**Background**

Orchard growers and contractors mow banks that are too steep for a ride-on machine and too dangerous for a person behind a push mower. They need a tracked, remote-controlled lawn mower whose operator stands on safe ground. The customer runs its own fleet and pays for its repairs. It expects a middle-priced machine, and 800 will be built a year.

**Goals**

- Cut a strip 550 mm wide.
- Work on slopes up to 45 degrees: up, down and across.
- Set the cutting height from the remote control, over at least 40 to 100 mm.
- Travel at 3.5 km/h or more on level ground.
- Work six hours a day away from mains power, with stops of a few minutes only.
- Obey the remote control at 100 m.
- Halt travel and shut down the cutter when the stop button is pressed or the radio link is lost.
- Let a fitter change blade, tracks and ground wheels on site with hand tools.

**Constraints**

- It must fit a trailer bay 1.1 m square and pass under branches at 0.6 m.
- Mass: 170 kg at most, for the customer's light trailers.
- Any battery on board must be 24 V, to suit the depot's chargers.
- Wet grass, dust, mud, thrown stones and light rain are normal.
- If it rolls over, its top must carry its own weight without bending permanently.
- Guarding and stopping must be justified by a risk assessment to ISO 12100.
- The maker is a small sheet-steel fabricator. Cut parts longer than 300 mm don't fit its deburring drum, and only small press tools can be paid for at this volume.

**Design reasoning**

**What 45 degrees asks**

The specified mass, without hood and lamps, is 136 kg. Adding up the groups gives nearer 152 kg, an estimate until one is weighed, so the loads use 152 kg, or 1,490 N.

- Climbing: 1,490 × sin 45° = 1,054 N. With 10% for rolling, 1,160 N.
- Across the slope, with the centre of gravity assumed 250 mm high and the tracks 748 mm apart, the downhill track carries 0.5 + 250/748 = 83%. That is 880 N into the slope and 880 N sideways.
- It tips sideways only if the centre of gravity is above 432 mm, the distance to the outer edge of the track lugs. Facing uphill, a centre 250 mm high may lie at most 119 mm behind the guard's middle, because the rear wheels stand 369 mm behind it. Facing downhill, it may lie at most 35 mm ahead, as the idlers stand 285 mm ahead.

**Five choices that fix the layout**

| Choice | Taken | Rejected, and why |
|---|---|---|
| Energy | Petrol engine | Battery only: 3 kW for 6 h is 18 kWh, about 120 kg at 150 Wh/kg. That breaks the mass limit. |
| Track drive | Generator and electric gearmotors | Belts or shafts from the engine would have to follow a deck that moves 90 mm down and 62 mm forward. A cable does so easily. |
| Engine's place | On the deck, blade on its shaft | On the rails, 330 mm up, an engine 288 mm tall reaches 618 mm. |
| Sprocket | High, at 287 mm | Near the ground, its motor would reach 148 mm inboard of the side plate, into the deck's space. |
| Lift | Four equal arms | A deck hinged at one end must tilt 14 degrees to move the blade 90 mm (378 mm lever). |

**What each axis needs and has**

- **Tracks.** Each needs 1,160/2 × 0.1045 m = 61 N·m. An 800 W motor gives 2.55 N·m × 30 × 0.88 = 67 N·m, and 100 at peak. At 100 rpm that is 3.9 km/h. At the peak, the 6 mm key bears 10 kN over 2.6 × 30 mm, or 128 MPa. Spring-applied brakes must hold the mower on a bank, which takes about 1.8 N·m at each motor.
- **Power on a climb.** At 2 km/h the slope takes 650 W, about 910 W from the 24 V rail. The generator gives 1,300 W. Full speed would need 1,270 W at the tracks before losses, so the driver slows the mower.
- **Lift.** The deck with its engine weighs about 40 kg. Fully raised, its arms are 183 mm long horizontally and the actuators push on 59 mm: 392 × 183/59/2 = 610 N each, of 1,500 N. A stroke of 35 mm moves the blade from 120 to 30 mm, and the screws lock themselves.
- **Blade.** The engine gives 12 N·m at 3,000 rpm, or 3.8 kW. The generator can take 1.6 kW, which leaves 2.2 kW for grass on a hard climb. The engine's own bearings carry the blade, so there is no spindle to maintain. Left alone, the blade would run on for some seconds after a stop. The engine therefore has a spring-applied flywheel brake, which a 24 V magnet holds off while the engine may run.

**A frame that is open in the middle**

Engine and deck rise between the side plates, so no cross-member can pass there. The control box ties the plates at the rear and a folded nose ties them at the front. Each track beam is a 3 mm channel welded to a 4 mm plate, with three gussets. The tallest lines up with the box's front wall and leads side loads into it. I estimate 230 MPa at most across a slope and in a skid turn, against 355 MPa yield, with 7 mm of flex. This is static and still to be tested. Every skid turn repeats it, and welds commonly endure only 60 to 80 MPa, so the stress at each weld must be worked out for fatigue, and plates or seams changed where it is too high.

The guard's two arches are 30 mm square tube. Upside down, each takes 745 N in the middle of 900 mm: 168 N·m, about 90 MPa of 235 MPa yield. One arch alone would see 180 MPa.

**Keeping the tracks tight in mud**

At peak torque the track pulls 100/0.1045 = 957 N, so both runs push the idler back with about 1,900 N. An M12 bolt pushes a square bar and a fork against that. It has 23 mm of forward travel for a stretched track, and the fork slides 22 mm back for changing one. Wheels and idlers share twelve identical 6202 bearings.

**Cutting and containing stones**

The deck is 570 mm wide inside, 10 mm clear of the blade on each side. The blade's tips run at 86 m/s, so rubber flaps cover both ends down to 25 mm below them. The blade steps down 6 mm toward its tips. The centre bolt still hangs 8 mm below the cutting plane and will brush the stubble.

**Pieces, materials and processes**

| Pieces | Material | Process, and what it asks |
|---|---|---|
| Side plates, beams, box pan | S355, 2 to 4 mm | Laser and fold; too long for the drum, so brushed flat first |
| Levers, lugs, most gussets | S235, 5 to 6 mm | Laser; flat outlines |
| Deck | S235, 2.5 mm | Laser, brush and fold; open corners |
| Hood, motor cover, lid | DC01, 1.5 mm | Laser, brush and fold |
| Guard | S235 tube | Roll, saw, mitre |
| Wheel dishes | DC01, 3 mm | Drawn in one stroke; 6,400 a year pay for a small tool |
| Sprockets | S355, 12 mm | Laser |
| Axles and pins | C45 | Turned |
| Spacers, pulleys | 11SMnPb30 | Turned |
| Blade | 42CrMo4, 4 mm | Laser, step, harden, grind to balance |
| Tail pipe | Stainless 304 | One bend |
| Flaps | EPDM, 4 mm | Steel-rule die |

Engine, generator, gearmotors, actuators, tracks, bearings and, except for the control board, the electrics are bought complete.

**Wiring to a deck that moves**

The generator and starter cables hang in free loops, 304 and 257 mm long, one outboard and one inboard. The radio aerial sits outside the steel box. The stop button cuts the control supply. That opens the contactor, sets both track brakes and the flywheel brake, earths the ignition and shuts off the fuel. A lost link does the same through relays. Shutting off the engine alone sets the flywheel brake too.

**Building and repairing**

1. Weld and coat the chassis, then fit wheels, idlers and gearmotors.
2. Fit levers and actuators before the tracks, which cover the rear pivot pins.
3. Build the deck on a bench with engine, generator and belt. Raise it from below and hang it on four bolts.
4. Fit motor cover, hood, guard and electrics, then the box's lid, and the blade last.

Three bolts free the blade. Two free each ground wheel, once its track is off. A track comes off with its sprocket once the idler is slid back.

**Check against the brief**

| Target | Verdict |
|---|---|
| 550 mm cut | Met: the blade sweeps 550 mm |
| 45 degrees | Straight uphill takes 61 of 67 N·m at 152 kg, too close on an estimate: to be worked out again once weighed; turning, grip, tipping uphill and downhill and engine lubrication to be tested |
| Height 40 to 100 mm | Met: 30 to 120 mm, set by eye, as nothing measures the height |
| 3.5 km/h, level | Met: 3.9 km/h |
| Six hours | Refuelling takes minutes; hours per tank to be tested |
| Radio, 100 m | To be tested |
| Stop | Drive and engine are cut, and the flywheel brake slows the blade; the track brakes' hold at 45 degrees and the blade's run-on to be tested |
| Changes on site | Met with hand tools; new bearings need a press |
| 1.1 m bay, 0.6 m height | Met: 910 × 910 mm with the deck down, 535 mm high |
| 170 kg | Met at the estimated 152 kg; to be weighed |
| 24 V | Met: two 12 V batteries in series |
| Rain and stones | To be tested, with wet grass, dust and mud; the box's fan draws through a bare wire guard and first needs a filter and a rain cover |
| Rollover | The arches carry the static load; brackets and a real roll to be tested |
| ISO 12100 | To be done |
| Middle price | Not costed |

Weak spots that I don't accept:

- The blade has no overload release. A strike test must show that blade and bolts hold together without one.
- Many four-stroke mower engines aren't approved for 45 degrees. The maker must approve this one for it, tilted every way, or another must be chosen.
- The generator can charge a flat battery faster than the battery allows, which can overheat and burst it. The generator gives 46 A, and sealed batteries of 12 Ah commonly take about 0.3 × 12 = 3.6 A. Charging must be kept within the battery's limit, on descents too, and tried on a flat battery; every steep descent will then be slower, not only a long one. Still to be worked out are a limiter that lets 80 A out of the batteries but only their limit in, and where a descent's power goes once they refuse it: there is no brake resistor, and the driver only slows a long descent, and then sets the brakes, when the supply voltage rises.

Weak spots that I accept:

- The lid has no seal, so the mower must not be hosed down.
- The cut ends 180 mm inside the machine's flank, so it can't trim close to a trunk.

The model that follows has no such limiter yet. The limiter, the strike test, the engine's approval and the frame's welds hold up the release, as does the ISO 12100 assessment.

design.py (build123d, millimetres) builds the pieces and their assembly, and ends with product, the parts list, where each made piece names the folder of its shop programs. Its other words: bodies: what moves as one, the first standing still; joins: how the copies of a body hold; joints: a tree, each at 0 in the pose drawn; stops: copies that meet at the end of a range; loops: pins that close a linkage; couples: gears, screws, belts and cables; followers: pushed along until they touch; rolls: how it runs on the floor; cables: drawn only; order: each copy with the way it comes from, and how far; show: about six seconds of the product at work; along: threaded on before the wire is fixed; yearly: how many are made in a year; spec: the ratings, loads, sizes and flows of such a product; drives: what moves each axis; tools: tool points with their payload. Part 1 of 4:

FILE: design.py
"""Tracked radio-controlled slope mower: 550 mm cut, petrol engine, electric track drive.

x is forward, y to the mower's left, z up. Of a pair, copy 1 is on the left and copy 2 on the right.
Side outlines are (x, z) points; a third number is the radius of that corner.
"""

from functools import cache
from math import acos, atan2, cos, degrees, dist, hypot, radians, sin, sqrt, tan

from build123d import *


SIDES = (1, -1)
CLEAR = {3: 3.4, 4: 4.5, 5: 5.5, 6: 6.6, 8: 9, 10: 11, 12: 13.5}  # clearance holes, ISO 273 medium

LEAD, EDGE = 0.5, 0.3  # lead-in chamfers and broken edges
CUT_PLAY, END_PLAY = 0.4, 0.8  # across a laser-cut hole and along a pin: room for the cut, the weld and the powder

# Chassis
SIDE_T, PLATE, COVER = 4, 3, 1.5
HALF = 302
INSIDE = HALF - SIDE_T
RAIL_Z, RAIL_W, RAIL_REAR, RAIL_BOLT_Y = 330, 40, -95, 278
RAIL_UNDER = RAIL_Z - SIDE_T
NOSE_X, NOSE_Z = 450, 206
WAIST_REAR, WAIST_FRONT, SKIRT_Z = -330, 295, 29
BOX_REAR, BOX_FRONT, BOX_Z, BOX_TOP, BOX_SHEET = -424, -222, 292, 430, 2
BULKHEAD_Z = 470
FLOOR_Z = BOX_Z + BOX_SHEET
GUSSET_T, GUSSET_X, RIB_X = 5, 10, -292
MOTOR_GUSSET_W, MOTOR_GUSSET_H = 36, 185
WELD_WINDOWS, WELD_WINDOW, WELD_WINDOW_Z = (-190, 100), (210, 60), 115  # in the side plate, which is stitched to the beam along their edges

# Undercarriage
BEAM_W, BEAM_Z, BEAM_TOP = 144, 70, 160
BEAM_REAR, BEAM_FRONT, BEAM_NOSE = -332, 295, 348
NOTCH_X, NOTCH_W = 150, 112
TRACK_Y = HALF + BEAM_W / 2
AXLE_Z, WHEEL_X = 85, (-369, -53)
WHEEL_D, DISH_T, DISH_H, DISH_R, DISH_Y = 110, 3, 18, 6, 36
IDLER, IDLER_D, IDLER_T = (285, 100), 140, 20
SLOT_X, SLOT_W = (263, 325), 15.5
AXLE_D, BEARING_D, BEARING_W = 15, 35, 11  # bearing 6202
BEARING_SEAT = BEARING_D - 0.02  # N7
HUB_D, HUB_BORE, WHEEL_HUB_L, IDLER_HUB_L = 45, 30, 120, 70
DISH_BORE = HUB_D + 0.2
SPACER_D, SPACER_BORE = 20, 16
COLLAR_D, COLLAR_NECK = 28, 3  # of the idler's spacer
AXLE_GAP = 0.6  # lets a wheel into the coated beam; the axle's bolts draw the cheeks in
AXLE_FIT, AXLE_L, AXLE_THREAD, TAP_RUN_OUT = AXLE_D - 0.02, BEAM_W - 2 * PLATE - AXLE_GAP, 21, 5
SPACER_L = (AXLE_L - WHEEL_HUB_L) / 2
SPROCKET, TEETH, ROOT_R, TIP_R, SPROCKET_T, TOOTH_ANGLE = (-164, 287), 11, 95, 111, 12, -47
SPROCKET_HUB_D, SPROCKET_HUB_L, SPROCKET_SPIGOT = 45, 46, 40
END_WASHERS = {"sprocket": (30, CLEAR[10], 5), "pulley": (24, CLEAR[6], 4), "blade": (40, 10, 5)}  # outside, hole, thickness
DRIVE_SHAFT, DRIVE_KEY = 20, 6  # keyway DIN 6885
SHAFT_PLAY = 0.04  # of a keyed shaft in its reamed bore
TRACK_W, LINKS, CARCASS, CORD, LUG_H, HORN_H = 130, 32, 15, 9.5, 15, 30
EDGE_RIB, EDGE_RIB_PITCH = (2.5, 1, 10), 6  # three on each edge of each link
TRACK_WHEELS = [(WHEEL_X[0], AXLE_Z, WHEEL_D / 2), (*SPROCKET, ROOT_R), (*IDLER, IDLER_D / 2)]
TUBE, TUBE_WALL, TUBE_R = 30, 2, 3
PUSH_Z, PUSH_BAR, PUSH_X, PUSH_BEVEL = BEAM_TOP + TUBE / 2, 25, (55, 210), 55
GUIDE_X, GUIDE_WALL = (32, 140), 1.5  # 1 a side round the push bar, for the tube's seam and corners and the powder
FORK_T, FORK_R, FORK_GAP, FORK_X, FORK_TOP = 6, 10, 90, 175, PUSH_Z - PUSH_BAR / 2  # the track's horns pass 15 over the fork
FORK_PLAY, FORK_BORE = 0.5, 15.25  # of each bush to the idler and to the beam, and its bore
FORK_BUSH_L = BEAM_W / 2 - PLATE - IDLER_HUB_L / 2 - 2 * FORK_PLAY
TENSION_D, TENSION_BOLT_L = 12, 80

# Gearmotor, measured from its output shaft and its mounting face
MOTOR_RISE, GEAR_CASE_L, MOTOR_PILOT, MOTOR_BOLTS = 70, 42, 52, (40, 68)  # pilot and bolts

# Guard
GUARD_X, GUARD_Y, CROWN_Z, ARCH_R, ARCH_ANGLE = 450, 345, 535, 2000, 26.5
FRONT_POST_Z, REAR_POST_Z = 207, 307
BAR_X, BAR_D, BAR_WALL, VENT_HOLE = 205, 25, 1.5, 3
BRACKET_H, BRACKET_BOLTS, BRACKET_BOLT_X = 104, 80, 400
BRACKET_Z = {1: FRONT_POST_Z + 53, -1: REAR_POST_Z + 53}
ARCH_CENTRE = CROWN_Z - ARCH_R
MITRE_OUT = ARCH_CENTRE + sqrt(ARCH_R**2 - GUARD_X**2)
MITRE_IN = ARCH_CENTRE + sqrt((ARCH_R - TUBE) ** 2 - (GUARD_X - TUBE) ** 2)
BAR_Z = ARCH_CENTRE + sqrt((ARCH_R - TUBE / 2) ** 2 - BAR_X**2)

# Covers: the middle lines of their sections
COVER_HALF, FOOT_Z = 300, RAIL_Z + COVER / 2
HOOD = [(122, FOOT_Z), (156, FOOT_Z), (178, 456), (365, 456), (444, 440), (449, FOOT_Z), (414, FOOT_Z)]
HOOD_NOSE_HALF, HOOD_BOLT = 259, (428, 236)
LAMP_ALONG, LAMP_Y, LAMP_FEET, LAMP_LEAD_Y = 48, 165, 198, 120
SHROUD = [(BOX_FRONT + COVER / 2, 444), (BOX_FRONT + COVER / 2, BULKHEAD_Z - 1), (-138, 474), (-63, FOOT_Z), (-24, FOOT_Z)]
SHROUD_FOOT_X, SHROUD_BOLT = -42, (250, 454)
AERIAL_ALONG, AERIAL_Y, AERIAL_STUD = 42, -238, 12  # on the motor cover
LID_GAP = 6
LID = [(BOX_REAR + COVER / 2, BOX_TOP + LID_GAP), (BOX_REAR + COVER / 2, 460), (-355, 485), (BOX_FRONT - 1, 497), (BOX_FRONT - 1, BULKHEAD_Z)]
PANEL_ALONG, METER_Y, STOP_Y, START_Y = 56, 244, 183, 138
METER_HOLE, STOP_HOLE, START_HOLE, STOP_TRAVEL = 52, 22, 12, 3
HINGE_Y, HINGE_L, HINGE_SCREWS, HINGE_T, KNUCKLE = 245, 65, (44, 28), 2, 3.5
HINGE_AXIS = (BOX_REAR - KNUCKLE, BOX_TOP + LID_GAP / 2)
LATCH, LATCH_ANGLE, LATCH_SCREWS, LOOP_PIVOT, LOOP_L = (-340, 385), 63, (-22, 8), (17, 11), 58
KEEPER_ALONG, KEEPER_SCREWS = 93, 12
LID_OPEN, STAY_PIVOT, STAY_PIN = 100, (-345, 462), (-312, 414)  # studs in the lid and in the box's ends
STAY_W, STAY_T, STAY_NOTCH, STAY_WASHERS, STUD_D, STUD_L = 14, 2, 5, 3, 5, 15
FAN, FAN_SIZE, FAN_SCREWS, FAN_DEPTH = (238, 345), 92, 82.5, 25  # standard 92 mm fan
SOCKET, SOCKET_SCREWS, SOCKET_HOLE = (-270, 365), 40, 24

# Deck lift
PIVOT_X, PIVOT_Z = (376, 14), 309
CRANK, HANDLE, ARM = (18, 59), (32, 92), (-183, -59)  # from a pivot to the crank bolt, the cross tube and the hanger
CRANK_Z, HANGER_Z = PIVOT_Z + CRANK[1], PIVOT_Z + ARM[1]
TOP_CUT, STROKE = 120, 35  # the actuators' stroke, from limit switch to limit switch, lowers the blade to 30
LEVER_T, LEVER_Y = 6, 221
LEVER_HUB_D, LEVER_HUB_Y, BUSH_D, BUSH_FLANGE, BUSH_FLANGE_D, PIN_D = 28, (215.5, 295.5), 18, 2, 22, 14
PIN_HOLE = 14.25  # drilled after folding
NIPPLE_Y, NIPPLE_THREAD = 245, 5
PIVOT_LUG_T, PIVOT_LUG_Y, PIVOT_LUG_L = 5, 208, NOSE_X - PLATE - PIVOT_X[0]
PIVOT_POST_X, PIVOT_POST_Z, PIVOT_POST_BEVEL = PIVOT_X[1] + PIVOT_LUG_L - TUBE / 2, RAIL_UNDER - TUBE / 2, 5  # the bevel clears the rail's bend
ACTUATOR_X, ACTUATOR_Y, ACTUATOR_PIN, ROD_D = 222, 239, 12, 20
ACTUATOR_FIT, SLEEVE_BORE = ACTUATOR_PIN - 0.1, 8.2
ACTUATOR_L = PIVOT_X[0] + CRANK[0] - ACTUATOR_X
LUG_Y = 2 * ACTUATOR_Y - LEVER_Y - LEVER_T
SEAT_T, SEAT_X, SEAT_L, SEAT_BOLTS, SEAT_BOLT_Z, CHEEK_T, CHEEK_GAP = 5, 172, 116, 64, 271, 4, 22
ROD_END_W, ROD_END_L, ROD_END_THREAD, WASHER_T = 12, 36, 12, 1.6  # rod end SI8, ISO 12240-4 series K
TIE_D, TIE_THREAD, TIE_CHAMFER = 8, 30, 0.8
TIE_Y = LEVER_Y - WASHER_T - ROD_END_W / 2
TIE_L = PIVOT_X[0] - PIVOT_X[1] - 2 * (ROD_END_L - ROD_END_THREAD)
DECK_LUG_T, DECK_LUG_Y, HANGER_BUSH_D, HANGER_BORE, HANGER_BUSH_L = 6, 214, 14, 10.2, 7.5

# Deck
ENGINE_X, GENERATOR_X, DECK_Z = -30, -285, 208
DECK_T, DECK_W, DECK_L, DECK_H, LIP = 2.5, 570, 756, 96, 16
DECK_UNDER = DECK_Z - DECK_T
ENGINE_PCD, ENGINE_SHAFT, ENGINE_KEY, SHAFT_SHOULDER, SHAFT_END = 203, 25, 8, 202, 146  # flange and shaft of a 224 cc mower engine
GENERATOR_SHAFT, GENERATOR_KEY, GENERATOR_EARS, GENERATOR_PLATE_T, EAR_H = 15, 5, 180, 4, 14
GENERATOR_Z = DECK_Z + GENERATOR_PLATE_T
DRAW_Y, DRAW_Z, DRAW_TAB, POST_X, POST_T = 108, 238, -50, -368, 6
GENERATOR_SWING = 6  # degrees each way about its right bolt: forward slackens the belt for changing, back takes up 19 of its length
ENGINE_PULLEY_D, GENERATOR_PULLEY_D, PULLEY_L, RIM_W, BELT_Z = 104, 89, 24, 16, 186
BELT_W, BELT_H, GROOVE_H, GROOVE_ANGLE = 10, 8, 11, 38  # SPZ groove, ISO 4183
SHIELD_Z, SHIELD_HALF, SHIELD_X, SHIELD_TAIL = 166, 106, (-351, 45), -401
SHIELD_BOLTS = [(x, s * y) for x, y in ((-389, 124), (-270, 142), (25, 142)) for s in SIDES]
CUT_W, BLADE_W, BLADE_T, BLADE_Z, BLADE_BOLTS = 550, 50, 4, 126, 76  # blade's section and holes
BLADE_STEP, EDGE_L, EDGE_ANGLE, EDGE_LAND = (100, 135), 130, 30, 0.4
SLEEVE_D, SLEEVE_SPIGOT, SLEEVE_Z = 40, 36, BLADE_Z + BLADE_T
SLEEVE_L = SHAFT_SHOULDER - PULLEY_L - SLEEVE_Z
PILOT_D, PILOT_L = ENGINE_SHAFT - SHAFT_PLAY, 10  # of the blade's washer
OUTLET, OUTLET_SCREWS = (208, -124, 80), 44  # on the muffler's front, from the engine's origin
PIPE_D, PIPE_WALL, PIPE_R, PIPE_ANGLE, PIPE_STRAIGHTS = 22, 1.5, 50, 30, (65, 140)
FLAP_X, FLAP_ROD_Z, FLAP_ROD_D, FLAP_ROD_L, CLIP_Y, CLIP_HOLE = 377, 194, 8, 594, 290.5, 2.5
FLAP_W, FLAP_T, FLAP_Z, FLAP_BAR_T, FLAP_SCREW_Z = 560, 4, 95, 6, 177
FLAP_SLEEVE, FLAP_SLEEVE_Y = (12, 9, 40), 264  # outside, bore, length
STRIP_L, STRIP_W, STRIP_PITCH, STRIP_SCREWS = 178, 22, 182, 72
FLAP_SCREWS = [i * STRIP_PITCH + j * STRIP_SCREWS for i in (-1, 0, 1) for j in (-1, 0, 1)]

# Inside the control box
BATTERY, BATTERY_X = (151, 98, 95), -325  # 12 V 12 Ah lead-acid case
BATTERY_PLAY, CUSHION = 4.5, (100, 12, 6)  # on each side, and the foam that fills it: the cases are sold to within 2
PAD_T, PAD_GAP = 8, 5
STOP_BAR = (6, 180, 15)
TRAY_X, TRAY_L, TRAY_HALF, TRAY_Z = -343, 110, BATTERY[1] + BATTERY_PLAY + BOX_SHEET / 2, FLOOR_Z + BATTERY[2] + PAD_GAP
TRAY_SCREWS = [(TRAY_X + x, s * 120) for x in (-35, 35) for s in SIDES]
BOARD, BOARD_R, BOARD_Y, BOARD_HOLES, STANDOFF_L = (100, 140, 1.6), 3, -22, (90, 130), 10
BOARD_Z = TRAY_Z + STANDOFF_L
PLUG_POST = (BOARD_HOLES[0] / 2, 13)  # a fifth post takes the push on the power plugs
BOARD_POSTS = [*((i * BOARD_HOLES[0] / 2, j * BOARD_HOLES[1] / 2) for i in SIDES for j in SIDES), PLUG_POST]
BOARD_SCREWS = [(TRAY_X + x, BOARD_Y + y) for x, y in BOARD_POSTS]
POWER_PLUG, SIGNAL_PLUG = (5.08, 8.6, 15, 22), (2.5, 5.8, 4.2, 10)  # pitch, depth of the header, depth of the plug, height
SOCKETS = {  # place on the board, kind and poles; only the fan's and the meter's are alike, and those two are wired alike
    "supply": (41, -50, POWER_PLUG, 2), "charge": (-22, -59, POWER_PLUG, 3), "panel": (-41, -46, POWER_PLUG, 4), "engine": (41, 42, POWER_PLUG, 5),
    "chassis": (41, -10, POWER_PLUG, 6), "fan": (-43, -14, SIGNAL_PLUG, 2), "meter": (-43, -2, SIGNAL_PLUG, 2), "receiver": (-43, 50, SIGNAL_PLUG, 3),
    "driver": (-43, 33, SIGNAL_PLUG, 4), "brakes": (-12, 58, SIGNAL_PLUG, 5),
}
RECEIVER_Y = 76
DRIVER, DRIVER_HOLES = (-333, 209), (90, 130)
RECTIFIER, RECTIFIER_HOLES = (-372, -184), 80
CONTACTOR, CONTACTOR_HOLES = (-358, -260), 60
FUSE, FUSE_BLOCK, FUSE_HOLES, FUSE_POSTS, FUSE_WAYS = (-314, -196), (-266, -196), 76, 36, 20
FLOOR_SCREWS = [
    *[(DRIVER[0] + i * DRIVER_HOLES[0] / 2, DRIVER[1] + j * DRIVER_HOLES[1] / 2) for i in SIDES for j in SIDES],
    *[(RECTIFIER[0], RECTIFIER[1] + j * RECTIFIER_HOLES / 2) for j in SIDES],
    *[(CONTACTOR[0] + i * CONTACTOR_HOLES / 2, CONTACTOR[1]) for i in SIDES],
    *[(x, y + j * FUSE_HOLES / 2) for x, y in (FUSE, FUSE_BLOCK) for j in SIDES],
]
FOOT_T = 3
CLINCH = {5: (6.4, 8.7, 2), 6: (8.7, 11, 4)}  # self-clinching nuts: shank, body, height
MOTOR_GLANDS, GENERATOR_GLAND, AERIAL_GLAND = [(s * 190, 424) for s in SIDES], (-128, 315), (AERIAL_Y, 428)  # (y, z) in the front wall
STARTER_GLAND = (-244, -111)  # (x, y) in the floor
FLOOR_GLANDS = [(-260, 258), (-260, -264), (-260, 222), (-255, 135)]  # (x, y): left actuator, right actuator, lamps, ignition
GLAND_PLAY, LEAD_PLUG_L = 0.3, 56
GLANDS = {20: (24, 28, 9, 13), 16: (19, 25, 8, 10), 12: (15, 22, 8, 6)}  # by thread: flats, length, length of the thread, cable
GLAND_NUTS = {20: (27, 6), 16: (22, 5), 12: (17, 5)}  # flats, height
VENT = (-245, 365)
DRAINS = [(x, s * 290) for x in (-405, -241) for s in SIDES]

# Standard fasteners
NUTS = {3: (5.5, 2.4, 4), 4: (7, 3.2, 5), 5: (8, 4.7, 6.2), 6: (10, 5.2, 7), 8: (13, 6.8, 9.2), 10: (16, 8.4, 11.4)}  # flats, hexagon, with insert
PAN_HEADS = {3: (5.6, 2.4), 4: (8, 3.1), 5: (9.5, 3.7)}
FLANGE_HEADS = {6: (10, 14, 6.6), 8: (13, 18, 8.1), 10: (15, 22, 9.2)}  # DIN 6921: flats, flange, height
WELD_NUT = (14, 6.5)  # DIN 928 M8: flats, height
E_CLIPS = {9: (18.5, 1.1), 12: (23, 1.3)}  # DIN 6799 by groove: outside, thickness
PITCH = {3: 0.5, 4: 0.7, 5: 0.8, 6: 1, 8: 1.25, 10: 1.5, 12: 1.75}

LOW = (Align.CENTER, Align.CENTER, Align.MIN)
HIGH = (Align.CENTER, Align.CENTER, Align.MAX)


# ---------------------------------------------------------------- sketches and places


def outline(points, plane=Plane.XY):
    """A closed outline; a third number rounds that corner."""
    with BuildSketch(plane) as sketch:
        Polygon(*[p[:2] for p in points], align=None)
        for x, y, radius in (p for p in points if len(p) > 2):
            fillet(sketch.vertices().sort_by_distance((x, y, 0))[0], radius)
    return sketch.sketch


def both_sides(half):
    """The points of an outline that is symmetric about its first axis."""
    return half + [(p[0], -p[1], *p[2:]) for p in reversed(half)]


def folded(line, thickness, plane, radius=None):
    """The section of a bent sheet from the corners of its middle line; the inside radius is the thickness unless given."""
    ways = [(Vector(b) - Vector(a)).normalized() for a, b in zip(line, line[1:])]
    faces = {1: [], -1: []}
    for k, corner in enumerate(line):
        before, after = ways[max(k - 1, 0)], ways[min(k, len(ways) - 1)]
        out = (before + after).rotate(Axis.Z, 90) * (thickness / 2 / (1 + before.dot(after)))
        for hand, face in faces.items():
            point, turn = Vector(corner) + out * hand, before.cross(after).Z * hand
            bend = [(radius or thickness) + (thickness if turn < 0 else 0)] if abs(turn) > 1e-6 else []
            face.append((point.X, point.Y, *bend))
    return outline(faces[1] + faces[-1][::-1], plane)


def wrapped(wheels, grow=0):
    """The line of a band round wheels (x, y, radius) that are listed clockwise; it starts where it leaves the first."""
    runs = []
    for (x0, y0, r0), (x1, y1, r1) in zip(wheels, wheels[1:] + wheels[:1]):
        angle = atan2(y1 - y0, x1 - x0) + acos((r0 - r1) / hypot(x1 - x0, y1 - y0))
        out = Vector(cos(angle), sin(angle))
        runs.append((Vector(x0, y0) + out * (r0 + grow), Vector(x1, y1) + out * (r1 + grow)))
    edges = []
    for (a, b), (c, _) in zip(runs, runs[1:] + runs[:1]):
        edges += [Edge.make_line(a, b), Edge.make_tangent_arc(b, b - a, c)]
    return edges


def hull(wheels, plane=Plane.XY, grow=0):
    """The face inside such a band."""
    with BuildSketch(plane) as sketch:
        add(Face(Wire(wrapped(wheels, grow))))
    return sketch.sketch


def side(y):
    """The plane of a side view at y; an extrusion from it runs toward -y."""
    return Plane.XZ.offset(-y)


def flange(a, b, lift=0):
    """The plane of the flange from corner a to corner b of a side outline: x runs along it, y across the mower."""
    way = Vector(b[0] - a[0], 0, b[1] - a[1]).normalized()
    return Plane((a[0], 0, a[1]), x_dir=way, z_dir=way.cross(Vector(0, 1, 0))).offset(lift)


def across(x, y, z, s, way=1):
    """A place on side s whose z axis points outward (way 1) or inward (way -1)."""
    return Pos(x, s * y, z) * Rot(-90 * s * way, 0, 0)


def under(x, y, z):
    """A place whose z axis points down."""
    return Pos(x, y, z) * Rot(180, 0, 0)


def along(x, y, z, way=1):
    """A place whose z axis points forward (way 1) or back (way -1)."""
    return Pos(x, y, z) * Rot(0, 90 * way, 0)


def latch_place(s, reach=0):
    """On the box's end: x runs up the latch toward its keeper, z points outward."""
    way = Vector(cos(radians(LATCH_ANGLE)), 0, sin(radians(LATCH_ANGLE)))
    return Plane(Vector(LATCH[0], s * HALF, LATCH[1]) + way * reach, x_dir=way, z_dir=(0, s, 0)).location


def keyway(shaft, key):
    """How far a DIN 6885 keyway in a hub reaches from the axis."""
    return shaft / 2 + {5: 2.3, 6: 2.8, 8: 3.3}[key]


BRIM, PANEL, SHELF = (flange(a, b, COVER / 2) for a, b in (HOOD[3:5], LID[2:4], SHROUD[1:3]))


# ---------------------------------------------------------------- chassis


@cache
def make_left_side_plate():
    web_top = RAIL_Z - 2 * SIDE_T
    with BuildPart() as plate:
        extrude(outline([
            (BOX_REAR, BOX_Z), (BOX_REAR, BOX_TOP), (BOX_FRONT, BOX_TOP), (BOX_FRONT, web_top - 2, 4), (RAIL_REAR, web_top - 2),
            (RAIL_REAR, web_top), (NOSE_X, web_top), (NOSE_X, NOSE_Z), (WAIST_FRONT, NOSE_Z, 50),
            (WAIST_FRONT, 118, 8), (246, 118, 12), (246, 82, 12), (334, 82, 3), (283, SKIRT_Z, 10),  # room for the idler pin's clip
            (-333, SKIRT_Z, 10), (-350, 62, 10), (WAIST_REAR, 95, 20), (WAIST_REAR, BOX_Z, 60)], side(HALF)), amount=SIDE_T)
        y, z = HALF - SIDE_T / 2, RAIL_Z - SIDE_T / 2
        extrude(folded([(y, web_top - 1), (y, z), (HALF - RAIL_W, z)], SIDE_T, Plane.YZ.offset(RAIL_REAR)), amount=NOSE_X - RAIL_REAR)
        with BuildSketch(side(HALF)):
            with Locations(SPROCKET):
                Circle(MOTOR_PILOT / 2 + 0.2)
                with GridLocations(MOTOR_BOLTS[1], MOTOR_BOLTS[0], 2, 2):
                    Circle(CLEAR[8] / 2)
            with Locations((WHEEL_X[1], AXLE_Z)):
                Circle(14)  # round the axle bolt's head
            with Locations(*[(x, WELD_WINDOW_Z) for x in WELD_WINDOWS]):
                SlotOverall(*WELD_WINDOW)
            with Locations(*[(x, PIVOT_Z) for x in PIVOT_X]):
                Circle(PIN_HOLE / 2)
            with Locations(STAY_PIN):
                Circle(STUD_D / 2)
            with Locations(*[(end * BRACKET_BOLT_X, z) for end, z in BRACKET_Z.items()]):
                with GridLocations(0, BRACKET_BOLTS, 1, 2):
                    Circle(CLEAR[8] / 2)
            with Locations((SEAT_X, SEAT_BOLT_Z)):
                with GridLocations(SEAT_BOLTS, 0, 2, 1):
                    Circle(CLEAR[8] / 2)
            with Locations(*[Location(LATCH, LATCH_ANGLE) * Pos(x, 0) for x in LATCH_SCREWS]):
                Circle(CLEAR[4] / 2)
        extrude(amount=SIDE_T, mode=Mode.SUBTRACT)
        with Locations(*[(x, RAIL_BOLT_Y, RAIL_Z) for x in (SHROUD_FOOT_X, SEAT_X - SEAT_BOLTS / 2, SEAT_X + SEAT_BOLTS / 2)]):
            Hole(CLEAR[8] / 2, SIDE_T)
    return plate.part


def make_right_side_plate():
    with BuildPart() as plate:
        add(mirror(make_left_side_plate(), Plane.XZ, mode=Mode.PRIVATE))
    return plate.part


def make_nose():
    x, z = NOSE_X - PLATE / 2, RAIL_Z - PLATE / 2
    with BuildPart() as nose:
        extrude(folded([(x, NOSE_Z), (x, z), (NOSE_X - RAIL_W, z)], PLATE, side(0)), amount=INSIDE, both=True)
        with Locations(*[(NOSE_X, s * HALF, RAIL_Z - 2 * PLATE - 1) for s in SIDES]):
            Box(3 * RAIL_W, 2 * RAIL_W, 20, align=LOW, mode=Mode.SUBTRACT)  # the rails run past the top flange
        for s in SIDES:  # and the wall rises to meet them
            near, low, high = s * (HALF - RAIL_W + 2), RAIL_Z - 3 * PLATE, RAIL_UNDER
            extrude(outline([(near, low), (s * INSIDE, low), (s * INSIDE, high, SIDE_T), (near, high)], Plane.YZ.offset(NOSE_X)), amount=-PLATE)
        with Locations(*[(HOOD_BOLT[0], s * HOOD_BOLT[1], RAIL_Z) for s in SIDES]):
            Hole(CLEAR[6] / 2, PLATE)
    return nose.part


def make_box_pan():
    rear, front, z = BOX_REAR + BOX_SHEET / 2, BOX_FRONT - BOX_SHEET / 2, BOX_Z + BOX_SHEET / 2
    with BuildPart() as pan:
        extrude(folded([(rear, BOX_TOP), (rear, z), (front, z), (front, BULKHEAD_Z)], BOX_SHEET, side(0)), amount=INSIDE, both=True)
        with BuildSketch(Plane.YZ.offset(BOX_REAR)):
            with Locations(FAN):
                Circle(42)
                with GridLocations(FAN_SCREWS, FAN_SCREWS, 2, 2):
                    Circle(CLEAR[4] / 2)
            with Locations(SOCKET):
                Circle(SOCKET_HOLE / 2)
                with GridLocations(SOCKET_SCREWS, 0, 2, 1):
                    Circle(CLEAR[4] / 2)
            with Locations(*[(s * HINGE_Y, HINGE_AXIS[1] - HINGE_SCREWS[1] / 2) for s in SIDES]):
                with GridLocations(HINGE_SCREWS[0], 0, 2, 1):
                    Circle(CLINCH[5][0] / 2)
        extrude(amount=BOX_SHEET, mode=Mode.SUBTRACT)
        with BuildSketch(Plane.YZ.offset(BOX_FRONT)):  # glands, the motor cover's bolts and the fan's outlet
            for places, d in (([*MOTOR_GLANDS, GENERATOR_GLAND], 20), ([AERIAL_GLAND], 12)):
                with Locations(*places):
                    Circle((d + GLAND_PLAY) / 2)
            with Locations(*[(s * SHROUD_BOLT[0], SHROUD_BOLT[1]) for s in SIDES]):
                Circle(CLEAR[6] / 2)
            with Locations(VENT):
                with GridLocations(0, 12, 1, 7):
                    SlotOverall(70, 6)
        extrude(amount=-BOX_SHEET, mode=Mode.SUBTRACT)
        with BuildSketch(Plane.XY.offset(BOX_Z)):  # clinch nuts, glands and drains
            for places, d in ((FLOOR_SCREWS, CLINCH[5][0]), (TRAY_SCREWS, CLINCH[6][0]), (FLOOR_GLANDS, 12 + GLAND_PLAY), ([STARTER_GLAND], 16 + GLAND_PLAY), (DRAINS, 6)):
                with Locations(*places):
                    Circle(d / 2)
        extrude(amount=BOX_SHEET, mode=Mode.SUBTRACT)
    return pan.part


def make_track_beam():
    y, z, bend_z, ear = (BEAM_W - PLATE) / 2, BEAM_TOP - PLATE / 2, BEAM_TOP - 2 * PLATE - 1, AXLE_Z - BEAM_Z
    with BuildPart() as beam:
        extrude(folded([(-y, BEAM_Z), (-y, z), (y, z), (y, BEAM_Z)], PLATE, Plane.YZ), amount=400, both=True)
        extrude(outline([
            (WHEEL_X[0] - 28, BEAM_Z, ear), (BEAM_REAR, bend_z), (BEAM_REAR, BEAM_TOP + 1), (BEAM_FRONT, BEAM_TOP + 1),
            (BEAM_FRONT, bend_z), (BEAM_NOSE, bend_z, 50), (BEAM_NOSE, BEAM_Z, 4)], side(0)), amount=BEAM_W, both=True, mode=Mode.INTERSECT)
        with BuildSketch(Plane.XY.offset(BEAM_TOP)):
            with Locations((NOTCH_X, 0)):
                RectangleRounded(250, NOTCH_W, 4, align=(Align.MIN, Align.CENTER))
        extrude(amount=-PLATE, mode=Mode.SUBTRACT)
        with BuildSketch(side(0)):
            with Locations(*[(x, AXLE_Z) for x in WHEEL_X]):
                Circle(CLEAR[8] / 2)
            with Locations((sum(SLOT_X) / 2, IDLER[1])):
                SlotCenterToCenter(SLOT_X[1] - SLOT_X[0], SLOT_W)
        extrude(amount=BEAM_W, both=True, mode=Mode.SUBTRACT)
    return beam.part


def make_front_gusset():
    """x runs outward from the side plate, y up from the beam."""
    reach = BEAM_W - 2 * PLATE
    with BuildPart() as gusset:
        extrude(outline([(0, 0), (reach, 0), (reach, 40, 22), (36, 40, 25), (36, 114, 12), (0, 114)]), amount=GUSSET_T / 2, both=True)
        with Locations((BEAM_W / 2, PUSH_Z - BEAM_TOP)):
            Hole(CLEAR[TENSION_D] / 2)
    return gusset.part


def make_rear_gusset():
    reach = BEAM_W - 2 * PLATE
    with BuildPart() as gusset:
        extrude(outline([(0, 0), (reach, 0), (reach, 30, 24), (0, 30)]), amount=GUSSET_T / 2, both=True)
    return gusset.part


def make_motor_gusset():
    """In line with the box's front wall, into which it leads the beam's side loads; it tapers to clear the track's horns."""
    with BuildPart() as gusset:
        edge = [(48, 0), (48, 5), (MOTOR_GUSSET_W, 40, 40), (MOTOR_GUSSET_W, BOX_Z - BEAM_TOP, 40), (8, MOTOR_GUSSET_H, 5)]
        extrude(outline([(0, 0), *edge, (0, MOTOR_GUSSET_H)]), amount=GUSSET_T / 2, both=True)
    return gusset.part


def square_tube(plane=Plane.XY, wall=TUBE_WALL):
    with BuildSketch(plane) as section:
        RectangleRounded(TUBE, TUBE, TUBE_R)
        RectangleRounded(TUBE - 2 * wall, TUBE - 2 * wall, TUBE_R - wall, mode=Mode.SUBTRACT)
    return section.sketch


def make_guide_tube():
    with BuildPart() as tube:
        extrude(square_tube(wall=GUIDE_WALL), amount=GUIDE_X[1] - GUIDE_X[0])
    return tube.part


def make_pivot_post():
    """Its foot is welded to the side plate. Its face toward +x lies against the rail, and is welded along both flanks and round the rail's edge."""
    with BuildPart() as tube:
        extrude(square_tube(), amount=INSIDE - PIVOT_LUG_Y - PIVOT_LUG_T)
        split(bisect_by=flange((TUBE / 2 - PIVOT_POST_BEVEL, 0), (TUBE / 2, PIVOT_POST_BEVEL)), keep=Keep.TOP)
    return tube.part


def make_pivot_lug():
    with BuildPart() as lug:
        extrude(outline(both_sides([(-17, TUBE / 2, 12), (PIVOT_LUG_L, TUBE / 2)])), amount=PIVOT_LUG_T / 2, both=True)
        Hole((PIN_D + CUT_PLAY) / 2)
    return lug.part


# ---------------------------------------------------------------- guard


def make_arch():
    """The origin is the middle of the tube at the crown."""
    radius, drop = ARCH_R - TUBE / 2, CROWN_Z - TUBE / 2
    with BuildPart() as arch:
        start = Pos(0, 0, -radius) * Rot(0, -ARCH_ANGLE / 2, 0) * Pos(0, 0, radius) * Plane.YZ.location
        revolve(square_tube(Plane(start)), Axis((0, 0, -radius), (0, 1, 0)), ARCH_ANGLE)
        for end in SIDES:
            inner, outer = Vector(end * (GUARD_X - TUBE), 0, MITRE_IN - drop), Vector(end * GUARD_X, 0, MITRE_OUT - drop)
            split(bisect_by=Plane(inner, z_dir=(outer - inner).cross(Vector(0, end, 0))), keep=Keep.TOP)
    return arch.part


def post(foot):
    with BuildPart() as tube:
        extrude(square_tube(), amount=MITRE_OUT - foot + 1)
        split(bisect_by=flange((-TUBE / 2, MITRE_IN - foot), (TUBE / 2, MITRE_OUT - foot)), keep=Keep.BOTTOM)
    return tube.part


def make_front_post():
    return post(FRONT_POST_Z)


def make_rear_post():
    return post(REAR_POST_Z)


def round_tube(length):
    with BuildPart() as tube:
        with BuildSketch():
            Circle(BAR_D / 2)
            Circle(BAR_D / 2 - BAR_WALL, mode=Mode.SUBTRACT)
        extrude(amount=length / 2, both=True)
        with Locations(Plane.YZ.offset(BAR_D / 2)):
            Hole(VENT_HOLE / 2, 2 * BAR_WALL)  # vent for welding
    return tube.part


def make_cross_bar():
    return round_tube(2 * GUARD_Y - TUBE)


def make_guard_bracket():
    """The origin is the outer corner of the bend, against the post and the side plate."""
    with BuildPart() as bracket:
        line = [(-32, PLATE / 2), (-PLATE / 2, PLATE / 2), (-PLATE / 2, GUARD_Y + 10 - HALF)]
        extrude(folded(line, PLATE, Plane.XY), amount=BRACKET_H / 2, both=True)
        with BuildSketch(side(PLATE)):
            with Locations((BRACKET_BOLT_X - GUARD_X + TUBE, 0)):
                with GridLocations(0, BRACKET_BOLTS, 1, 2):
                    Circle(CLEAR[8] / 2)
        extrude(amount=PLATE, mode=Mode.SUBTRACT)
    return bracket.part


# ---------------------------------------------------------------- covers


def make_hood():
    cheek, brim = dist(HOOD[1], HOOD[2]), dist(HOOD[3], HOOD[4])
    with BuildPart() as hood:
        extrude(folded(HOOD, COVER, side(0)), amount=COVER_HALF, both=True)
        window = [(-20, 226), (70, 226, 22), (74, 157, 20), (cheek + 10, 157)]  # the engine and the tie rods pass between the cheeks
        extrude(outline(both_sides(window), flange(HOOD[1], HOOD[2])), amount=5, both=True, mode=Mode.SUBTRACT)
        with Locations((HOOD[1][0], 0, RAIL_Z)):
            Box(100, 2 * window[0][1], 6, mode=Mode.SUBTRACT)
        for s in SIDES:  # the front wall is narrower than the brim
            corner = [(brim - 14, COVER_HALF), (brim - 4, COVER_HALF, 8), (brim - 4, HOOD_NOSE_HALF), (brim + 60, HOOD_NOSE_HALF), (brim + 60, COVER_HALF + 9), (brim - 14, COVER_HALF + 9)]
            extrude(outline([(p[0], s * p[1], *p[2:]) for p in corner], BRIM.offset(9)), amount=-150, mode=Mode.SUBTRACT)
            with Locations((HOOD_BOLT[0], s * (HOOD_NOSE_HALF + 30), RAIL_Z)):
                Box(60, 60, 10, mode=Mode.SUBTRACT)
            with Locations((SEAT_X - SEAT_BOLTS / 2, s * RAIL_BOLT_Y, RAIL_Z + COVER)):
                Hole(CLEAR[8] / 2, COVER)
            with Locations((HOOD_BOLT[0], s * HOOD_BOLT[1], RAIL_Z + COVER)):
                Hole(CLINCH[6][0] / 2, COVER)
        with BuildSketch(BRIM):
            with Locations((LAMP_ALONG, 0)):
                Rectangle(13, 19.2)  # cut-out of a 21 x 15 rocker switch
                with GridLocations(0, 2 * LAMP_LEAD_Y, 1, 2):
                    Circle(4)  # grommets under the lamps
                with GridLocations(0, 2 * LAMP_Y, 1, 2):
                    with GridLocations(0, LAMP_FEET, 1, 2):
                        Circle(CLEAR[5] / 2)
        extrude(amount=-COVER, mode=Mode.SUBTRACT)
    return hood.part


def make_motor_cover():
    slope = dist(SHROUD[2], SHROUD[3])
    with BuildPart() as cover:
        extrude(folded(SHROUD, COVER, side(0)), amount=COVER_HALF, both=True)
        window = [(-10, 165), (110, 165, 70), (slope - 6, 217), (slope + 10, 217)]
        extrude(outline(both_sides(window), flange(SHROUD[2], SHROUD[3])), amount=4, both=True, mode=Mode.SUBTRACT)
        extrude(outline(both_sides([(45, window[0][1], 30), (100, window[0][1])]), flange(SHROUD[1], SHROUD[2])), amount=6, both=True, mode=Mode.SUBTRACT)
        with Locations((SHROUD_FOOT_X, 0, RAIL_Z)):
            Box(60, 2 * window[-1][1], 6, mode=Mode.SUBTRACT)
        with Locations(*[(SHROUD_FOOT_X, s * RAIL_BOLT_Y, RAIL_Z + COVER) for s in SIDES]):
            Hole(CLEAR[8] / 2, COVER)
        with Locations(*[along(BOX_FRONT + COVER, s * SHROUD_BOLT[0], SHROUD_BOLT[1]) for s in SIDES]):
            Hole(CLINCH[6][0] / 2, COVER)
        with Locations(SHELF.location * Pos(AERIAL_ALONG, AERIAL_Y)):
            Hole((AERIAL_STUD + GLAND_PLAY) / 2, COVER)
    return cover.part


def make_lid():
    top, flat, relief = dist(LID[2], LID[3]), HALF - 2 * COVER, 4
    with BuildPart() as lid:
        extrude(folded(LID, COVER, side(0)), amount=flat, both=True)
        end = Plane(PANEL.from_local_coords((relief, 0, 0)), x_dir=(0, 1, 0), z_dir=PANEL.x_dir)
        for s in SIDES:
            y = s * (HALF - COVER / 2)
            extrude(folded([(s * (flat - 1), -COVER / 2), (y, -COVER / 2), (y, -8)], COVER, end), amount=top - 2 * relief)
            skirt = [(relief, -5), (top - relief, -5), (top - relief, -47, 3), (-72, -41, 2), (-70.5, -23), (0, -5)]
            extrude(outline(skirt, Plane(PANEL.from_local_coords((0, y, 0)), x_dir=PANEL.x_dir, z_dir=(0, -1, 0))), amount=COVER / 2, both=True)
            with Locations(latch_place(s, KEEPER_ALONG)):
                with GridLocations(0, KEEPER_SCREWS, 1, 2):
                    Hole(CLEAR[3] / 2, COVER)
            with Locations(across(STAY_PIVOT[0], HALF, STAY_PIVOT[1], s)):
                Hole(STUD_D / 2, COVER)
        with BuildSketch(PANEL):
            for y, d in ((METER_Y, METER_HOLE), (STOP_Y, STOP_HOLE), (START_Y, START_HOLE)):
                with Locations((PANEL_ALONG, y)):
                    Circle(d / 2 + 0.2)
        extrude(amount=-COVER, mode=Mode.SUBTRACT)
        with BuildSketch(Plane.YZ.offset(BOX_REAR)):
            with Locations(*[(s * HINGE_Y, HINGE_AXIS[1] + HINGE_SCREWS[1] / 2) for s in SIDES]):
                with GridLocations(HINGE_SCREWS[0], 0, 2, 1):
                    Circle(CLINCH[5][0] / 2)
        extrude(amount=COVER, mode=Mode.SUBTRACT)
    return lid.part


def make_lid_stay():
    """The origin is the stud in the lid; when the lid is open, the notch at the slot's far end drops over the stud in the box."""
    opened = (Vector(STAY_PIVOT) - Vector(HINGE_AXIS)).rotate(Axis.Z, LID_OPEN) + Vector(HINGE_AXIS)
    near, far = dist(STAY_PIVOT, STAY_PIN) - 3, (opened - Vector(STAY_PIN)).length - (CLEAR[STUD_D] - STUD_D)
    with BuildPart() as stay:
        with BuildSketch():
            SlotCenterPoint((far / 2, 0), (far, 0), STAY_W)
            add(hull([(far - 20, 0, STAY_W / 2), (far, STAY_NOTCH, STAY_W / 2), (far, 0, STAY_W / 2)]))
            SlotCenterPoint(((near + far) / 2, 0), (far, 0), CLEAR[STUD_D], mode=Mode.SUBTRACT)
            SlotCenterPoint((far, STAY_NOTCH / 2), (far, STAY_NOTCH), CLEAR[STUD_D], mode=Mode.SUBTRACT)
            Circle(CLEAR[STUD_D] / 2, mode=Mode.SUBTRACT)
        extrude(amount=STAY_T / 2, both=True)
    return stay.part


# ---------------------------------------------------------------- wheels, sprockets and tensioners


def sleeve(outside, bore, length, lead=EDGE):
    with BuildPart() as part:
        Cylinder(outside / 2, length, align=LOW)
        Hole(bore / 2)
        chamfer(part.edges().filter_by(GeomType.CIRCLE), lead)
    return part.part


def hub(length):
    with BuildPart() as part:
        Cylinder(HUB_D / 2, length)
        Hole(HUB_BORE / 2)
        with Locations((0, 0, length / 2), under(0, 0, -length / 2)):
            Hole(BEARING_SEAT / 2, BEARING_W)
        ends = part.edges().filter_by(GeomType.CIRCLE).group_by(Axis.Z)
        chamfer(ends[0] + ends[-1], LEAD)
    return part.part


def make_wheel_hub():
    return hub(WHEEL_HUB_L)


def make_idler_hub():
    return hub(IDLER_HUB_L)


def make_wheel_dish():
    rim = (WHEEL_D - DISH_T) / 2
    with BuildPart() as dish:
        revolve(folded([(DISH_BORE / 2, DISH_T / 2), (rim, DISH_T / 2), (rim, DISH_H)], DISH_T, Plane.XZ, DISH_R), Axis.Z)
    return dish.part


def make_idler_disc():
    with BuildPart() as disc:
        with BuildSketch():
            Circle(IDLER_D / 2)
            Circle((HUB_D + CUT_PLAY) / 2, mode=Mode.SUBTRACT)
            with PolarLocations(46, 6):
                Circle(10, mode=Mode.SUBTRACT)
        extrude(amount=IDLER_T / 2, both=True)
    return disc.part


def make_axle():
    with BuildPart() as axle:
        Cylinder(AXLE_FIT / 2, AXLE_L)
        chamfer(axle.edges().filter_by(GeomType.CIRCLE), LEAD)
        with Locations((0, 0, AXLE_L / 2), under(0, 0, -AXLE_L / 2)):
            Hole(4, AXLE_THREAD)
            Hole(3.4, AXLE_THREAD + TAP_RUN_OUT)
    return axle.part


def make_axle_spacer():
    return sleeve(SPACER_D, SPACER_BORE, SPACER_L)


def make_wheel_spacer():
    return sleeve(SPACER_D, SPACER_BORE, WHEEL_HUB_L - 2 * BEARING_W)


def make_idler_spacer():
    """Its collar keeps it near the hub's axis until the pin is in."""
    length = IDLER_HUB_L - 2 * BEARING_W
    with BuildPart() as spacer:
        add(sleeve(SPACER_D, SPACER_BORE, length))
        with BuildSketch(Plane.XY.offset(COLLAR_NECK)):
            Circle(COLLAR_D / 2)
            Circle(SPACER_BORE / 2, mode=Mode.SUBTRACT)
        extrude(amount=length - 2 * COLLAR_NECK)
    return spacer.part


def make_fork_bush():
    return sleeve(SPACER_D, FORK_BORE, FORK_BUSH_L, LEAD)


PINS = {  # shank, grip up to the groove, head's diameter and height, groove of the DIN 6799 clip
    "idler": (AXLE_FIT, BEAM_W + END_PLAY, 24, 9, 12),
    "pivot": (PIN_D - 0.05, HALF - PIVOT_LUG_Y + END_PLAY, 18, 2, 12),  # a low head: the track passes 5 from it
    "actuator": (ACTUATOR_FIT, CHEEK_GAP + 2 * CHEEK_T + END_PLAY, 16, 2.5, 9),
}
PIN_TAIL, PIN_CHAMFER, GROOVE_PLAY = 4.5, 0.8, 0.2


def pin(shank, grip, head, height, groove):
    """The origin is under the head; the shank points to -z."""
    with BuildPart() as part:
        Cylinder(head / 2, height, align=LOW)
        Cylinder(shank / 2, grip + PIN_TAIL, align=HIGH)
        ends = part.edges().filter_by(GeomType.CIRCLE).sort_by(Axis.Z)
        chamfer([ends[0], ends[-1]], PIN_CHAMFER)
        with BuildSketch(Plane.XY.offset(-grip)):
            Circle(shank)
            Circle(groove / 2, mode=Mode.SUBTRACT)
        extrude(amount=-E_CLIPS[groove][1] - GROOVE_PLAY, mode=Mode.SUBTRACT)
    return part.part


def make_idler_pin():
    return pin(*PINS["idler"])


def make_pivot_pin():
    return pin(*PINS["pivot"])


def make_actuator_pin():
    return pin(*PINS["actuator"])


def make_fork():
    """A channel that opens downward; the push bar lies on its back."""
    y, z, bend_z, tip = (FORK_GAP + FORK_T) / 2, FORK_TOP - FORK_T / 2, FORK_TOP - FORK_T - FORK_R - 2, IDLER[0] + 20
    with BuildPart() as fork:
        extrude(folded([(-y, BEAM_Z), (-y, z), (y, z), (y, BEAM_Z)], FORK_T, Plane.YZ.offset(FORK_X), FORK_R), amount=tip - FORK_X + 1)
        with BuildSketch(side(0)):
            add(outline([(FORK_X, FORK_TOP + 1), (PUSH_X[1], FORK_TOP + 1), (PUSH_X[1], bend_z), (PUSH_X[1] + 30, bend_z, 20), (tip, IDLER[1] + 14, 18),
                         (tip, IDLER[1] - 20, 18), (IDLER[0] - 12, IDLER[1] - 20, 30), (FORK_X, bend_z - 24, 12)]))
            with Locations(IDLER):
                Circle((SPACER_D + CUT_PLAY) / 2, mode=Mode.SUBTRACT)
        extrude(amount=BEAM_W, both=True, mode=Mode.INTERSECT)
    return fork.part


def make_push_bar():
    """It runs along z, and its long face, toward +x, lies on the fork."""
    half, length = PUSH_BAR / 2, PUSH_X[1] - PUSH_X[0]
    with BuildPart() as bar:
        extrude(outline([(-half, 0), (half, 0), (half, length), (-half, length - PUSH_BAR * tan(radians(PUSH_BEVEL)))], side(0)), amount=half, both=True)
    return bar.part


def make_sprocket():
    with BuildPart() as sprocket:
        with BuildSketch():
            Circle(ROOT_R)
            with PolarLocations(0, TEETH):
                add(outline(both_sides([(ROOT_R - 5, 16), (TIP_R, 8, 5)])))
            with PolarLocations(55, 5):
                RectangleRounded(34, 34, 11, mode=Mode.SUBTRACT)
            Circle((SPROCKET_SPIGOT + CUT_PLAY) / 2, mode=Mode.SUBTRACT)
        extrude(amount=SPROCKET_T / 2, both=True)
    return sprocket.part


@cache
def ring(outside, bore, height):
    with BuildPart() as part:
        Cylinder(outside / 2, height, align=LOW)
        Hole(bore / 2)
    return part.part


def make_sprocket_washer():
    return ring(*END_WASHERS["sprocket"])


def keyed_bore(shaft, key, plane=Plane.XY):
    with BuildSketch(plane) as bore:
        Circle(shaft / 2)
        Rectangle(keyway(shaft, key), key, align=(Align.MIN, Align.CENTER))
    return bore.sketch


def make_sprocket_hub():
    with BuildPart() as part:
        Cylinder(SPROCKET_SPIGOT / 2, SPROCKET_HUB_L, align=LOW)
        Cylinder(SPROCKET_HUB_D / 2, SPROCKET_HUB_L - SPROCKET_T, align=LOW)
        Hole(DRIVE_SHAFT / 2)
        ends = part.edges().filter_by(GeomType.CIRCLE).group_by(Axis.Z)
        chamfer(ends[0] + ends[-1], LEAD)
        extrude(keyed_bore(DRIVE_SHAFT, DRIVE_KEY), amount=SPROCKET_HUB_L, mode=Mode.SUBTRACT)
    return part.part


# ---------------------------------------------------------------- deck lift


def lever(upright):
    """A bell crank about its pivot; upright: the round (x, y, radius) at the end of its upper arm."""
    with BuildPart() as part:
        with BuildSketch() as shape:
            add(hull([(0, 0, 20), (*ARM, 16)]))
            add(hull([(0, 0, 20), upright]))
            Circle((LEVER_HUB_D + CUT_PLAY) / 2, mode=Mode.SUBTRACT)
            with Locations(ARM):
                Circle((HANGER_BUSH_D + CUT_PLAY) / 2, mode=Mode.SUBTRACT)
            with Locations(CRANK):
                Circle(4.2, mode=Mode.SUBTRACT)
            if upright[:2] == HANDLE:
                with Locations(HANDLE):
                    Circle((BAR_D + CUT_PLAY) / 2, mode=Mode.SUBTRACT)
        extrude(amount=LEVER_T / 2, both=True)
    return part.part


def make_front_lever():
    return lever((*HANDLE, 19))


def make_rear_lever():
    return lever((*CRANK, 14))


def make_actuator_lug():
    with BuildPart() as lug:
        extrude(hull([(*CRANK, 13), (*HANDLE, 18)]), amount=LEVER_T / 2, both=True)
        with Locations(CRANK):
            Hole(4.2)
    return lug.part


def make_cross_tube():
    return round_tube(2 * LUG_Y)


def make_lever_hub():
    length = LEVER_HUB_Y[1] - LEVER_HUB_Y[0]
    with BuildPart() as part:
        add(sleeve(LEVER_HUB_D, BUSH_D, length, LEAD))
        with Locations(along(LEVER_HUB_D / 2, 0, NIPPLE_Y - LEVER_HUB_Y[0])):
            Hole(3, NIPPLE_THREAD + 2)  # M6 for the grease nipple
    return part.part

def make_actuator_sleeve():
    return sleeve(ACTUATOR_FIT, SLEEVE_BORE, LUG_Y - LEVER_Y - LEVER_T)


def make_hanger_bush():
    with BuildPart() as bush:
        Cylinder(HANGER_BUSH_D / 2, HANGER_BUSH_L, align=HIGH)
        Cylinder(BUSH_FLANGE_D / 2, BUSH_FLANGE, align=LOW)
        Hole(HANGER_BORE / 2)
        ends = bush.edges().filter_by(GeomType.CIRCLE).group_by(Axis.Z)
        chamfer([end.sort_by(SortBy.RADIUS)[-1] for end in (ends[0], ends[-1])], EDGE)
    return bush.part


def make_tie_rod():
    with BuildPart() as rod:
        Cylinder(TIE_D / 2, TIE_L)
        chamfer(rod.edges().filter_by(GeomType.CIRCLE), TIE_CHAMFER)
    return rod.part


def make_actuator_seat():
    """The origin is in the corner between the side plate and its rail; -y runs inboard."""
    drop = RAIL_UNDER - SEAT_BOLT_Z
    with BuildPart() as seat:
        line = [(-SEAT_T / 2, -drop - 14), (-SEAT_T / 2, -SEAT_T / 2), (LEVER_Y - 2 - INSIDE, -SEAT_T / 2)]
        extrude(folded(line, SEAT_T, Plane.YZ), amount=SEAT_L / 2, both=True)
        with Locations((0, RAIL_BOLT_Y - INSIDE, 0), across(0, 0, -drop, 1)):
            with GridLocations(SEAT_BOLTS, 0, 2, 1):
                Hole(CLEAR[8] / 2, SEAT_T)
    return seat.part


def make_seat_cheek():
    """The origin is the actuator's pin."""
    foot, front = RAIL_UNDER - CRANK_Z, SEAT_X + SEAT_L / 2 - ACTUATOR_X
    with BuildPart() as cheek:
        extrude(outline([(-34, foot), (front, foot), (front, foot + 12), (14, -16, 10), (14, 15, 12), (-34, 15, 12)]), amount=CHEEK_T / 2, both=True)
        Hole((ACTUATOR_FIT + CUT_PLAY) / 2)
    return cheek.part


# ---------------------------------------------------------------- deck


def make_deck():
    """The origin is on the top face, on the blade's axis."""
    end, y, z, flat = DECK_L / 2, (DECK_W + DECK_T) / 2, -DECK_T / 2, DECK_W / 2 - DECK_T
    relief, pivot = 4, (GENERATOR_X - ENGINE_X, -GENERATOR_EARS / 2, 0)
    with BuildPart() as deck:
        extrude(folded([(-end - LIP, z - LIP), (-end, z), (end, z), (end + LIP, z - LIP)], DECK_T, side(0)), amount=flat, both=True)
        for s in SIDES:
            extrude(folded([(s * (flat - 1), z), (s * y, z), (s * y, -10)], DECK_T, Plane.YZ), amount=end - relief, both=True)
            skirt = [(end - relief, -6), (end + 10, -6, 6), (end + 10, -DECK_H, 10)]
            extrude(outline(skirt + [(-p[0], *p[1:]) for p in reversed(skirt)], side(s * y)), amount=DECK_T / 2, both=True)
        with BuildSketch(side(0)):
            with Locations(*[(s * FLAP_X, FLAP_ROD_Z - DECK_Z) for s in SIDES]):
                Circle(FLAP_ROD_D / 2 + 0.25)
        extrude(amount=DECK_W, both=True, mode=Mode.SUBTRACT)
        with BuildSketch():  # engine, generator and belt shield
            Circle(30)
            with PolarLocations(ENGINE_PCD / 2, 3, 60):
                Circle(CLEAR[8] / 2)
            with Locations(pivot):
                Circle(6)  # the square neck of the right bolt turns in it
            for radius, width in ((GENERATOR_EARS / 2, 40), (GENERATOR_EARS, CLEAR[8])):
                SlotArc(Edge.make_circle(radius, Plane(pivot), 90 - GENERATOR_SWING, 90 + GENERATOR_SWING), width)
            with Locations(*[(x - ENGINE_X, y) for x, y in SHIELD_BOLTS]):
                Circle(CLEAR[8] / 2)
        extrude(amount=-DECK_T, mode=Mode.SUBTRACT)
    return deck.part


def make_deck_lug():
    foot = DECK_Z - HANGER_Z
    with BuildPart() as lug:
        extrude(outline([(-26, foot), (26, foot), (15, 16, 13), (-15, 16, 13)]), amount=DECK_LUG_T / 2, both=True)
        Hole(5.2)
    return lug.part


def make_tension_post():
    foot = DECK_Z - DRAW_Z
    with BuildPart() as post_plate:
        extrude(outline([(-20, foot), (20, foot), (20, 22, 5), (-20, 22, 5)]), amount=POST_T / 2, both=True)
        Hole(CLEAR[8] / 2)
    return post_plate.part


def make_generator_plate():
    t, tab = GENERATOR_PLATE_T, 20
    with BuildPart() as plate:
        with BuildSketch():
            Circle(92)
            SlotCenterToCenter(GENERATOR_EARS, 36, rotation=90)
            add(outline([(DRAW_TAB + 3 * t, 60), (DRAW_TAB + 3 * t, DRAW_Y + tab), (18, DRAW_Y + tab, 18), (18, 60)]))
            Circle(18, mode=Mode.SUBTRACT)
            with GridLocations(0, GENERATOR_EARS, 1, 2):
                Rectangle(CLEAR[8], CLEAR[8], mode=Mode.SUBTRACT)  # for the necks of two carriage bolts
        extrude(amount=t)
        line = [(DRAW_TAB + 4 * t, t / 2), (DRAW_TAB + t / 2, t / 2), (DRAW_TAB + t / 2, DRAW_Z - DECK_Z + 15)]
        extrude(folded(line, t, side(DRAW_Y)), amount=tab, both=True)
        with BuildSketch(Plane.YZ.offset(DRAW_TAB)):
            with Locations((DRAW_Y, DRAW_Z - DECK_Z)):
                SlotOverall(22, CLEAR[8])  # the tab swings across the draw bolt
        extrude(amount=t, mode=Mode.SUBTRACT)
    return plate.part


def vee(depth):
    """Half the width of the belt's groove at a depth under the rim."""
    return BELT_W / 2 - depth * tan(radians(GROOVE_ANGLE / 2))


PULLEYS = {"engine": (ENGINE_PULLEY_D, 45, ENGINE_SHAFT, ENGINE_KEY), "generator": (GENERATOR_PULLEY_D, 32, GENERATOR_SHAFT, GENERATOR_KEY)}


def pulley(rim, boss, shaft, key):
    middle = RIM_W / 2
    with BuildPart() as part:
        Cylinder(rim / 2, RIM_W, align=LOW)
        Cylinder(boss / 2, PULLEY_L, align=LOW)
        Hole(shaft / 2)
        ends = part.edges().filter_by(GeomType.CIRCLE).group_by(Axis.Z)
        chamfer(ends[0] + ends[-1], LEAD)
        groove = [(rim / 2 - depth, middle + hand * vee(depth)) for depth, hand in ((-1, 1), (GROOVE_H, 1), (GROOVE_H, -1), (-1, -1))]
        revolve(outline(groove, Plane.XZ), Axis.Z, mode=Mode.SUBTRACT)
        extrude(keyed_bore(shaft, key), amount=PULLEY_L, mode=Mode.SUBTRACT)
    return part.part


def make_engine_pulley():
    return pulley(*PULLEYS["engine"])


def make_generator_pulley():
    return pulley(*PULLEYS["generator"])


def make_pulley_washer():
    return ring(*END_WASHERS["pulley"])


def make_belt_shield():
    """A tray that the deck closes; the reliefs in its corners drain it."""
    top, floor, y, brim = DECK_UNDER - COVER / 2, SHIELD_Z + COVER / 2, SHIELD_HALF, SHIELD_HALF + 50
    bend, inside = 2 * COVER, SHIELD_HALF - COVER / 2 - 0.4
    with BuildPart() as shield:
        line = [(-brim, top), (-y, top), (-y, floor), (y, floor), (y, top), (brim, top)]
        extrude(folded(line, COVER, Plane.YZ.offset(SHIELD_TAIL)), amount=SHIELD_X[1] - SHIELD_TAIL)
        with Locations((SHIELD_X[0], 0, DECK_UNDER)):
            Box(100, 2 * y + 18, 100, align=(Align.MAX, Align.CENTER, Align.CENTER), mode=Mode.SUBTRACT)  # room for the rear flap to swing in
        for x, way in zip(SHIELD_X, (1, -1)):  # the end walls
            with Locations((x, 0, SHIELD_Z)):
                Box(2 * (bend + 1), 2 * y + 2 * COVER, 2 * (bend + 1), mode=Mode.SUBTRACT)
            wall = x + way * COVER / 2
            extrude(folded([(x + way * 2 * bend, floor), (wall, floor), (wall, SHIELD_Z + 2 * bend)], COVER, side(0)), amount=y - bend - 1, both=True)
            corners = [(inside, SHIELD_Z + bend + 1), (inside, DECK_UNDER - 0.4)]
            extrude(outline(corners + [(-a, b) for a, b in reversed(corners)], Plane.YZ.offset(wall)), amount=COVER / 2, both=True)
        with Locations(*[(x, y, DECK_UNDER) for x, y in SHIELD_BOLTS]):
            Hole(CLEAR[8] / 2)
        with Locations((ENGINE_X, 0, SHIELD_Z)):
            Hole(SLEEVE_D / 2 + 2)
    return shield.part


def make_blade_sleeve():
    """Its spigot passes through the channel, and the blade seats on its end."""
    with BuildPart() as part:
        Cylinder(SLEEVE_SPIGOT / 2, SLEEVE_L, align=LOW)
        with Locations((0, 0, PLATE)):
            Cylinder(SLEEVE_D / 2, SLEEVE_L - PLATE, align=LOW)
        Hole(ENGINE_SHAFT / 2)
        ends = part.edges().filter_by(GeomType.CIRCLE).group_by(Axis.Z)
        chamfer(ends[0] + ends[-1], LEAD)
        extrude(keyed_bore(ENGINE_SHAFT, ENGINE_KEY), amount=SLEEVE_L, mode=Mode.SUBTRACT)
    return part.part


def make_blade_channel():
    y = BLADE_W / 2 + 1.5 * PLATE
    with BuildPart() as channel:
        extrude(folded([(-y, -12), (-y, PLATE / 2), (y, PLATE / 2), (y, -12)], PLATE, Plane.YZ), amount=BLADE_BOLTS / 2 + 18, both=True)
        Hole((SLEEVE_SPIGOT + CUT_PLAY) / 2)
        with GridLocations(BLADE_BOLTS, 0, 2, 1):
            Hole(5.2)
    return channel.part


BLADE_TIP, BLADE_DROP = sqrt((CUT_W / 2) ** 2 - (BLADE_W / 2) ** 2), TOP_CUT - BLADE_Z


def blade_blank():
    """The origin is under the middle of the bar."""
    half = [(BLADE_STEP[0], BLADE_T / 2), (BLADE_STEP[1], BLADE_DROP + BLADE_T / 2), (BLADE_TIP, BLADE_DROP + BLADE_T / 2)]
    with BuildPart() as blank:
        extrude(folded([(-x, z) for x, z in reversed(half)] + half, BLADE_T, side(0), 2.5 * BLADE_T), amount=BLADE_W / 2, both=True)
        Hole(ENGINE_SHAFT / 2)
        with GridLocations(BLADE_BOLTS, 0, 2, 1):
            Hole(5.2)
    return blank.part


def make_blade():
    """It turns clockwise seen from above."""
    with BuildPart() as blade:
        add(blade_blank())
        for end in SIDES:
            edge, land, run = -end * BLADE_W / 2, BLADE_DROP + EDGE_LAND, BLADE_T / tan(radians(EDGE_ANGLE))
            bevel = [(edge, land), (edge + end * run, land + BLADE_T), (edge, land + BLADE_T)]
            extrude(outline(bevel, Plane.YZ.offset(end * BLADE_TIP)), amount=-end * EDGE_L, mode=Mode.SUBTRACT)
    return blade.part
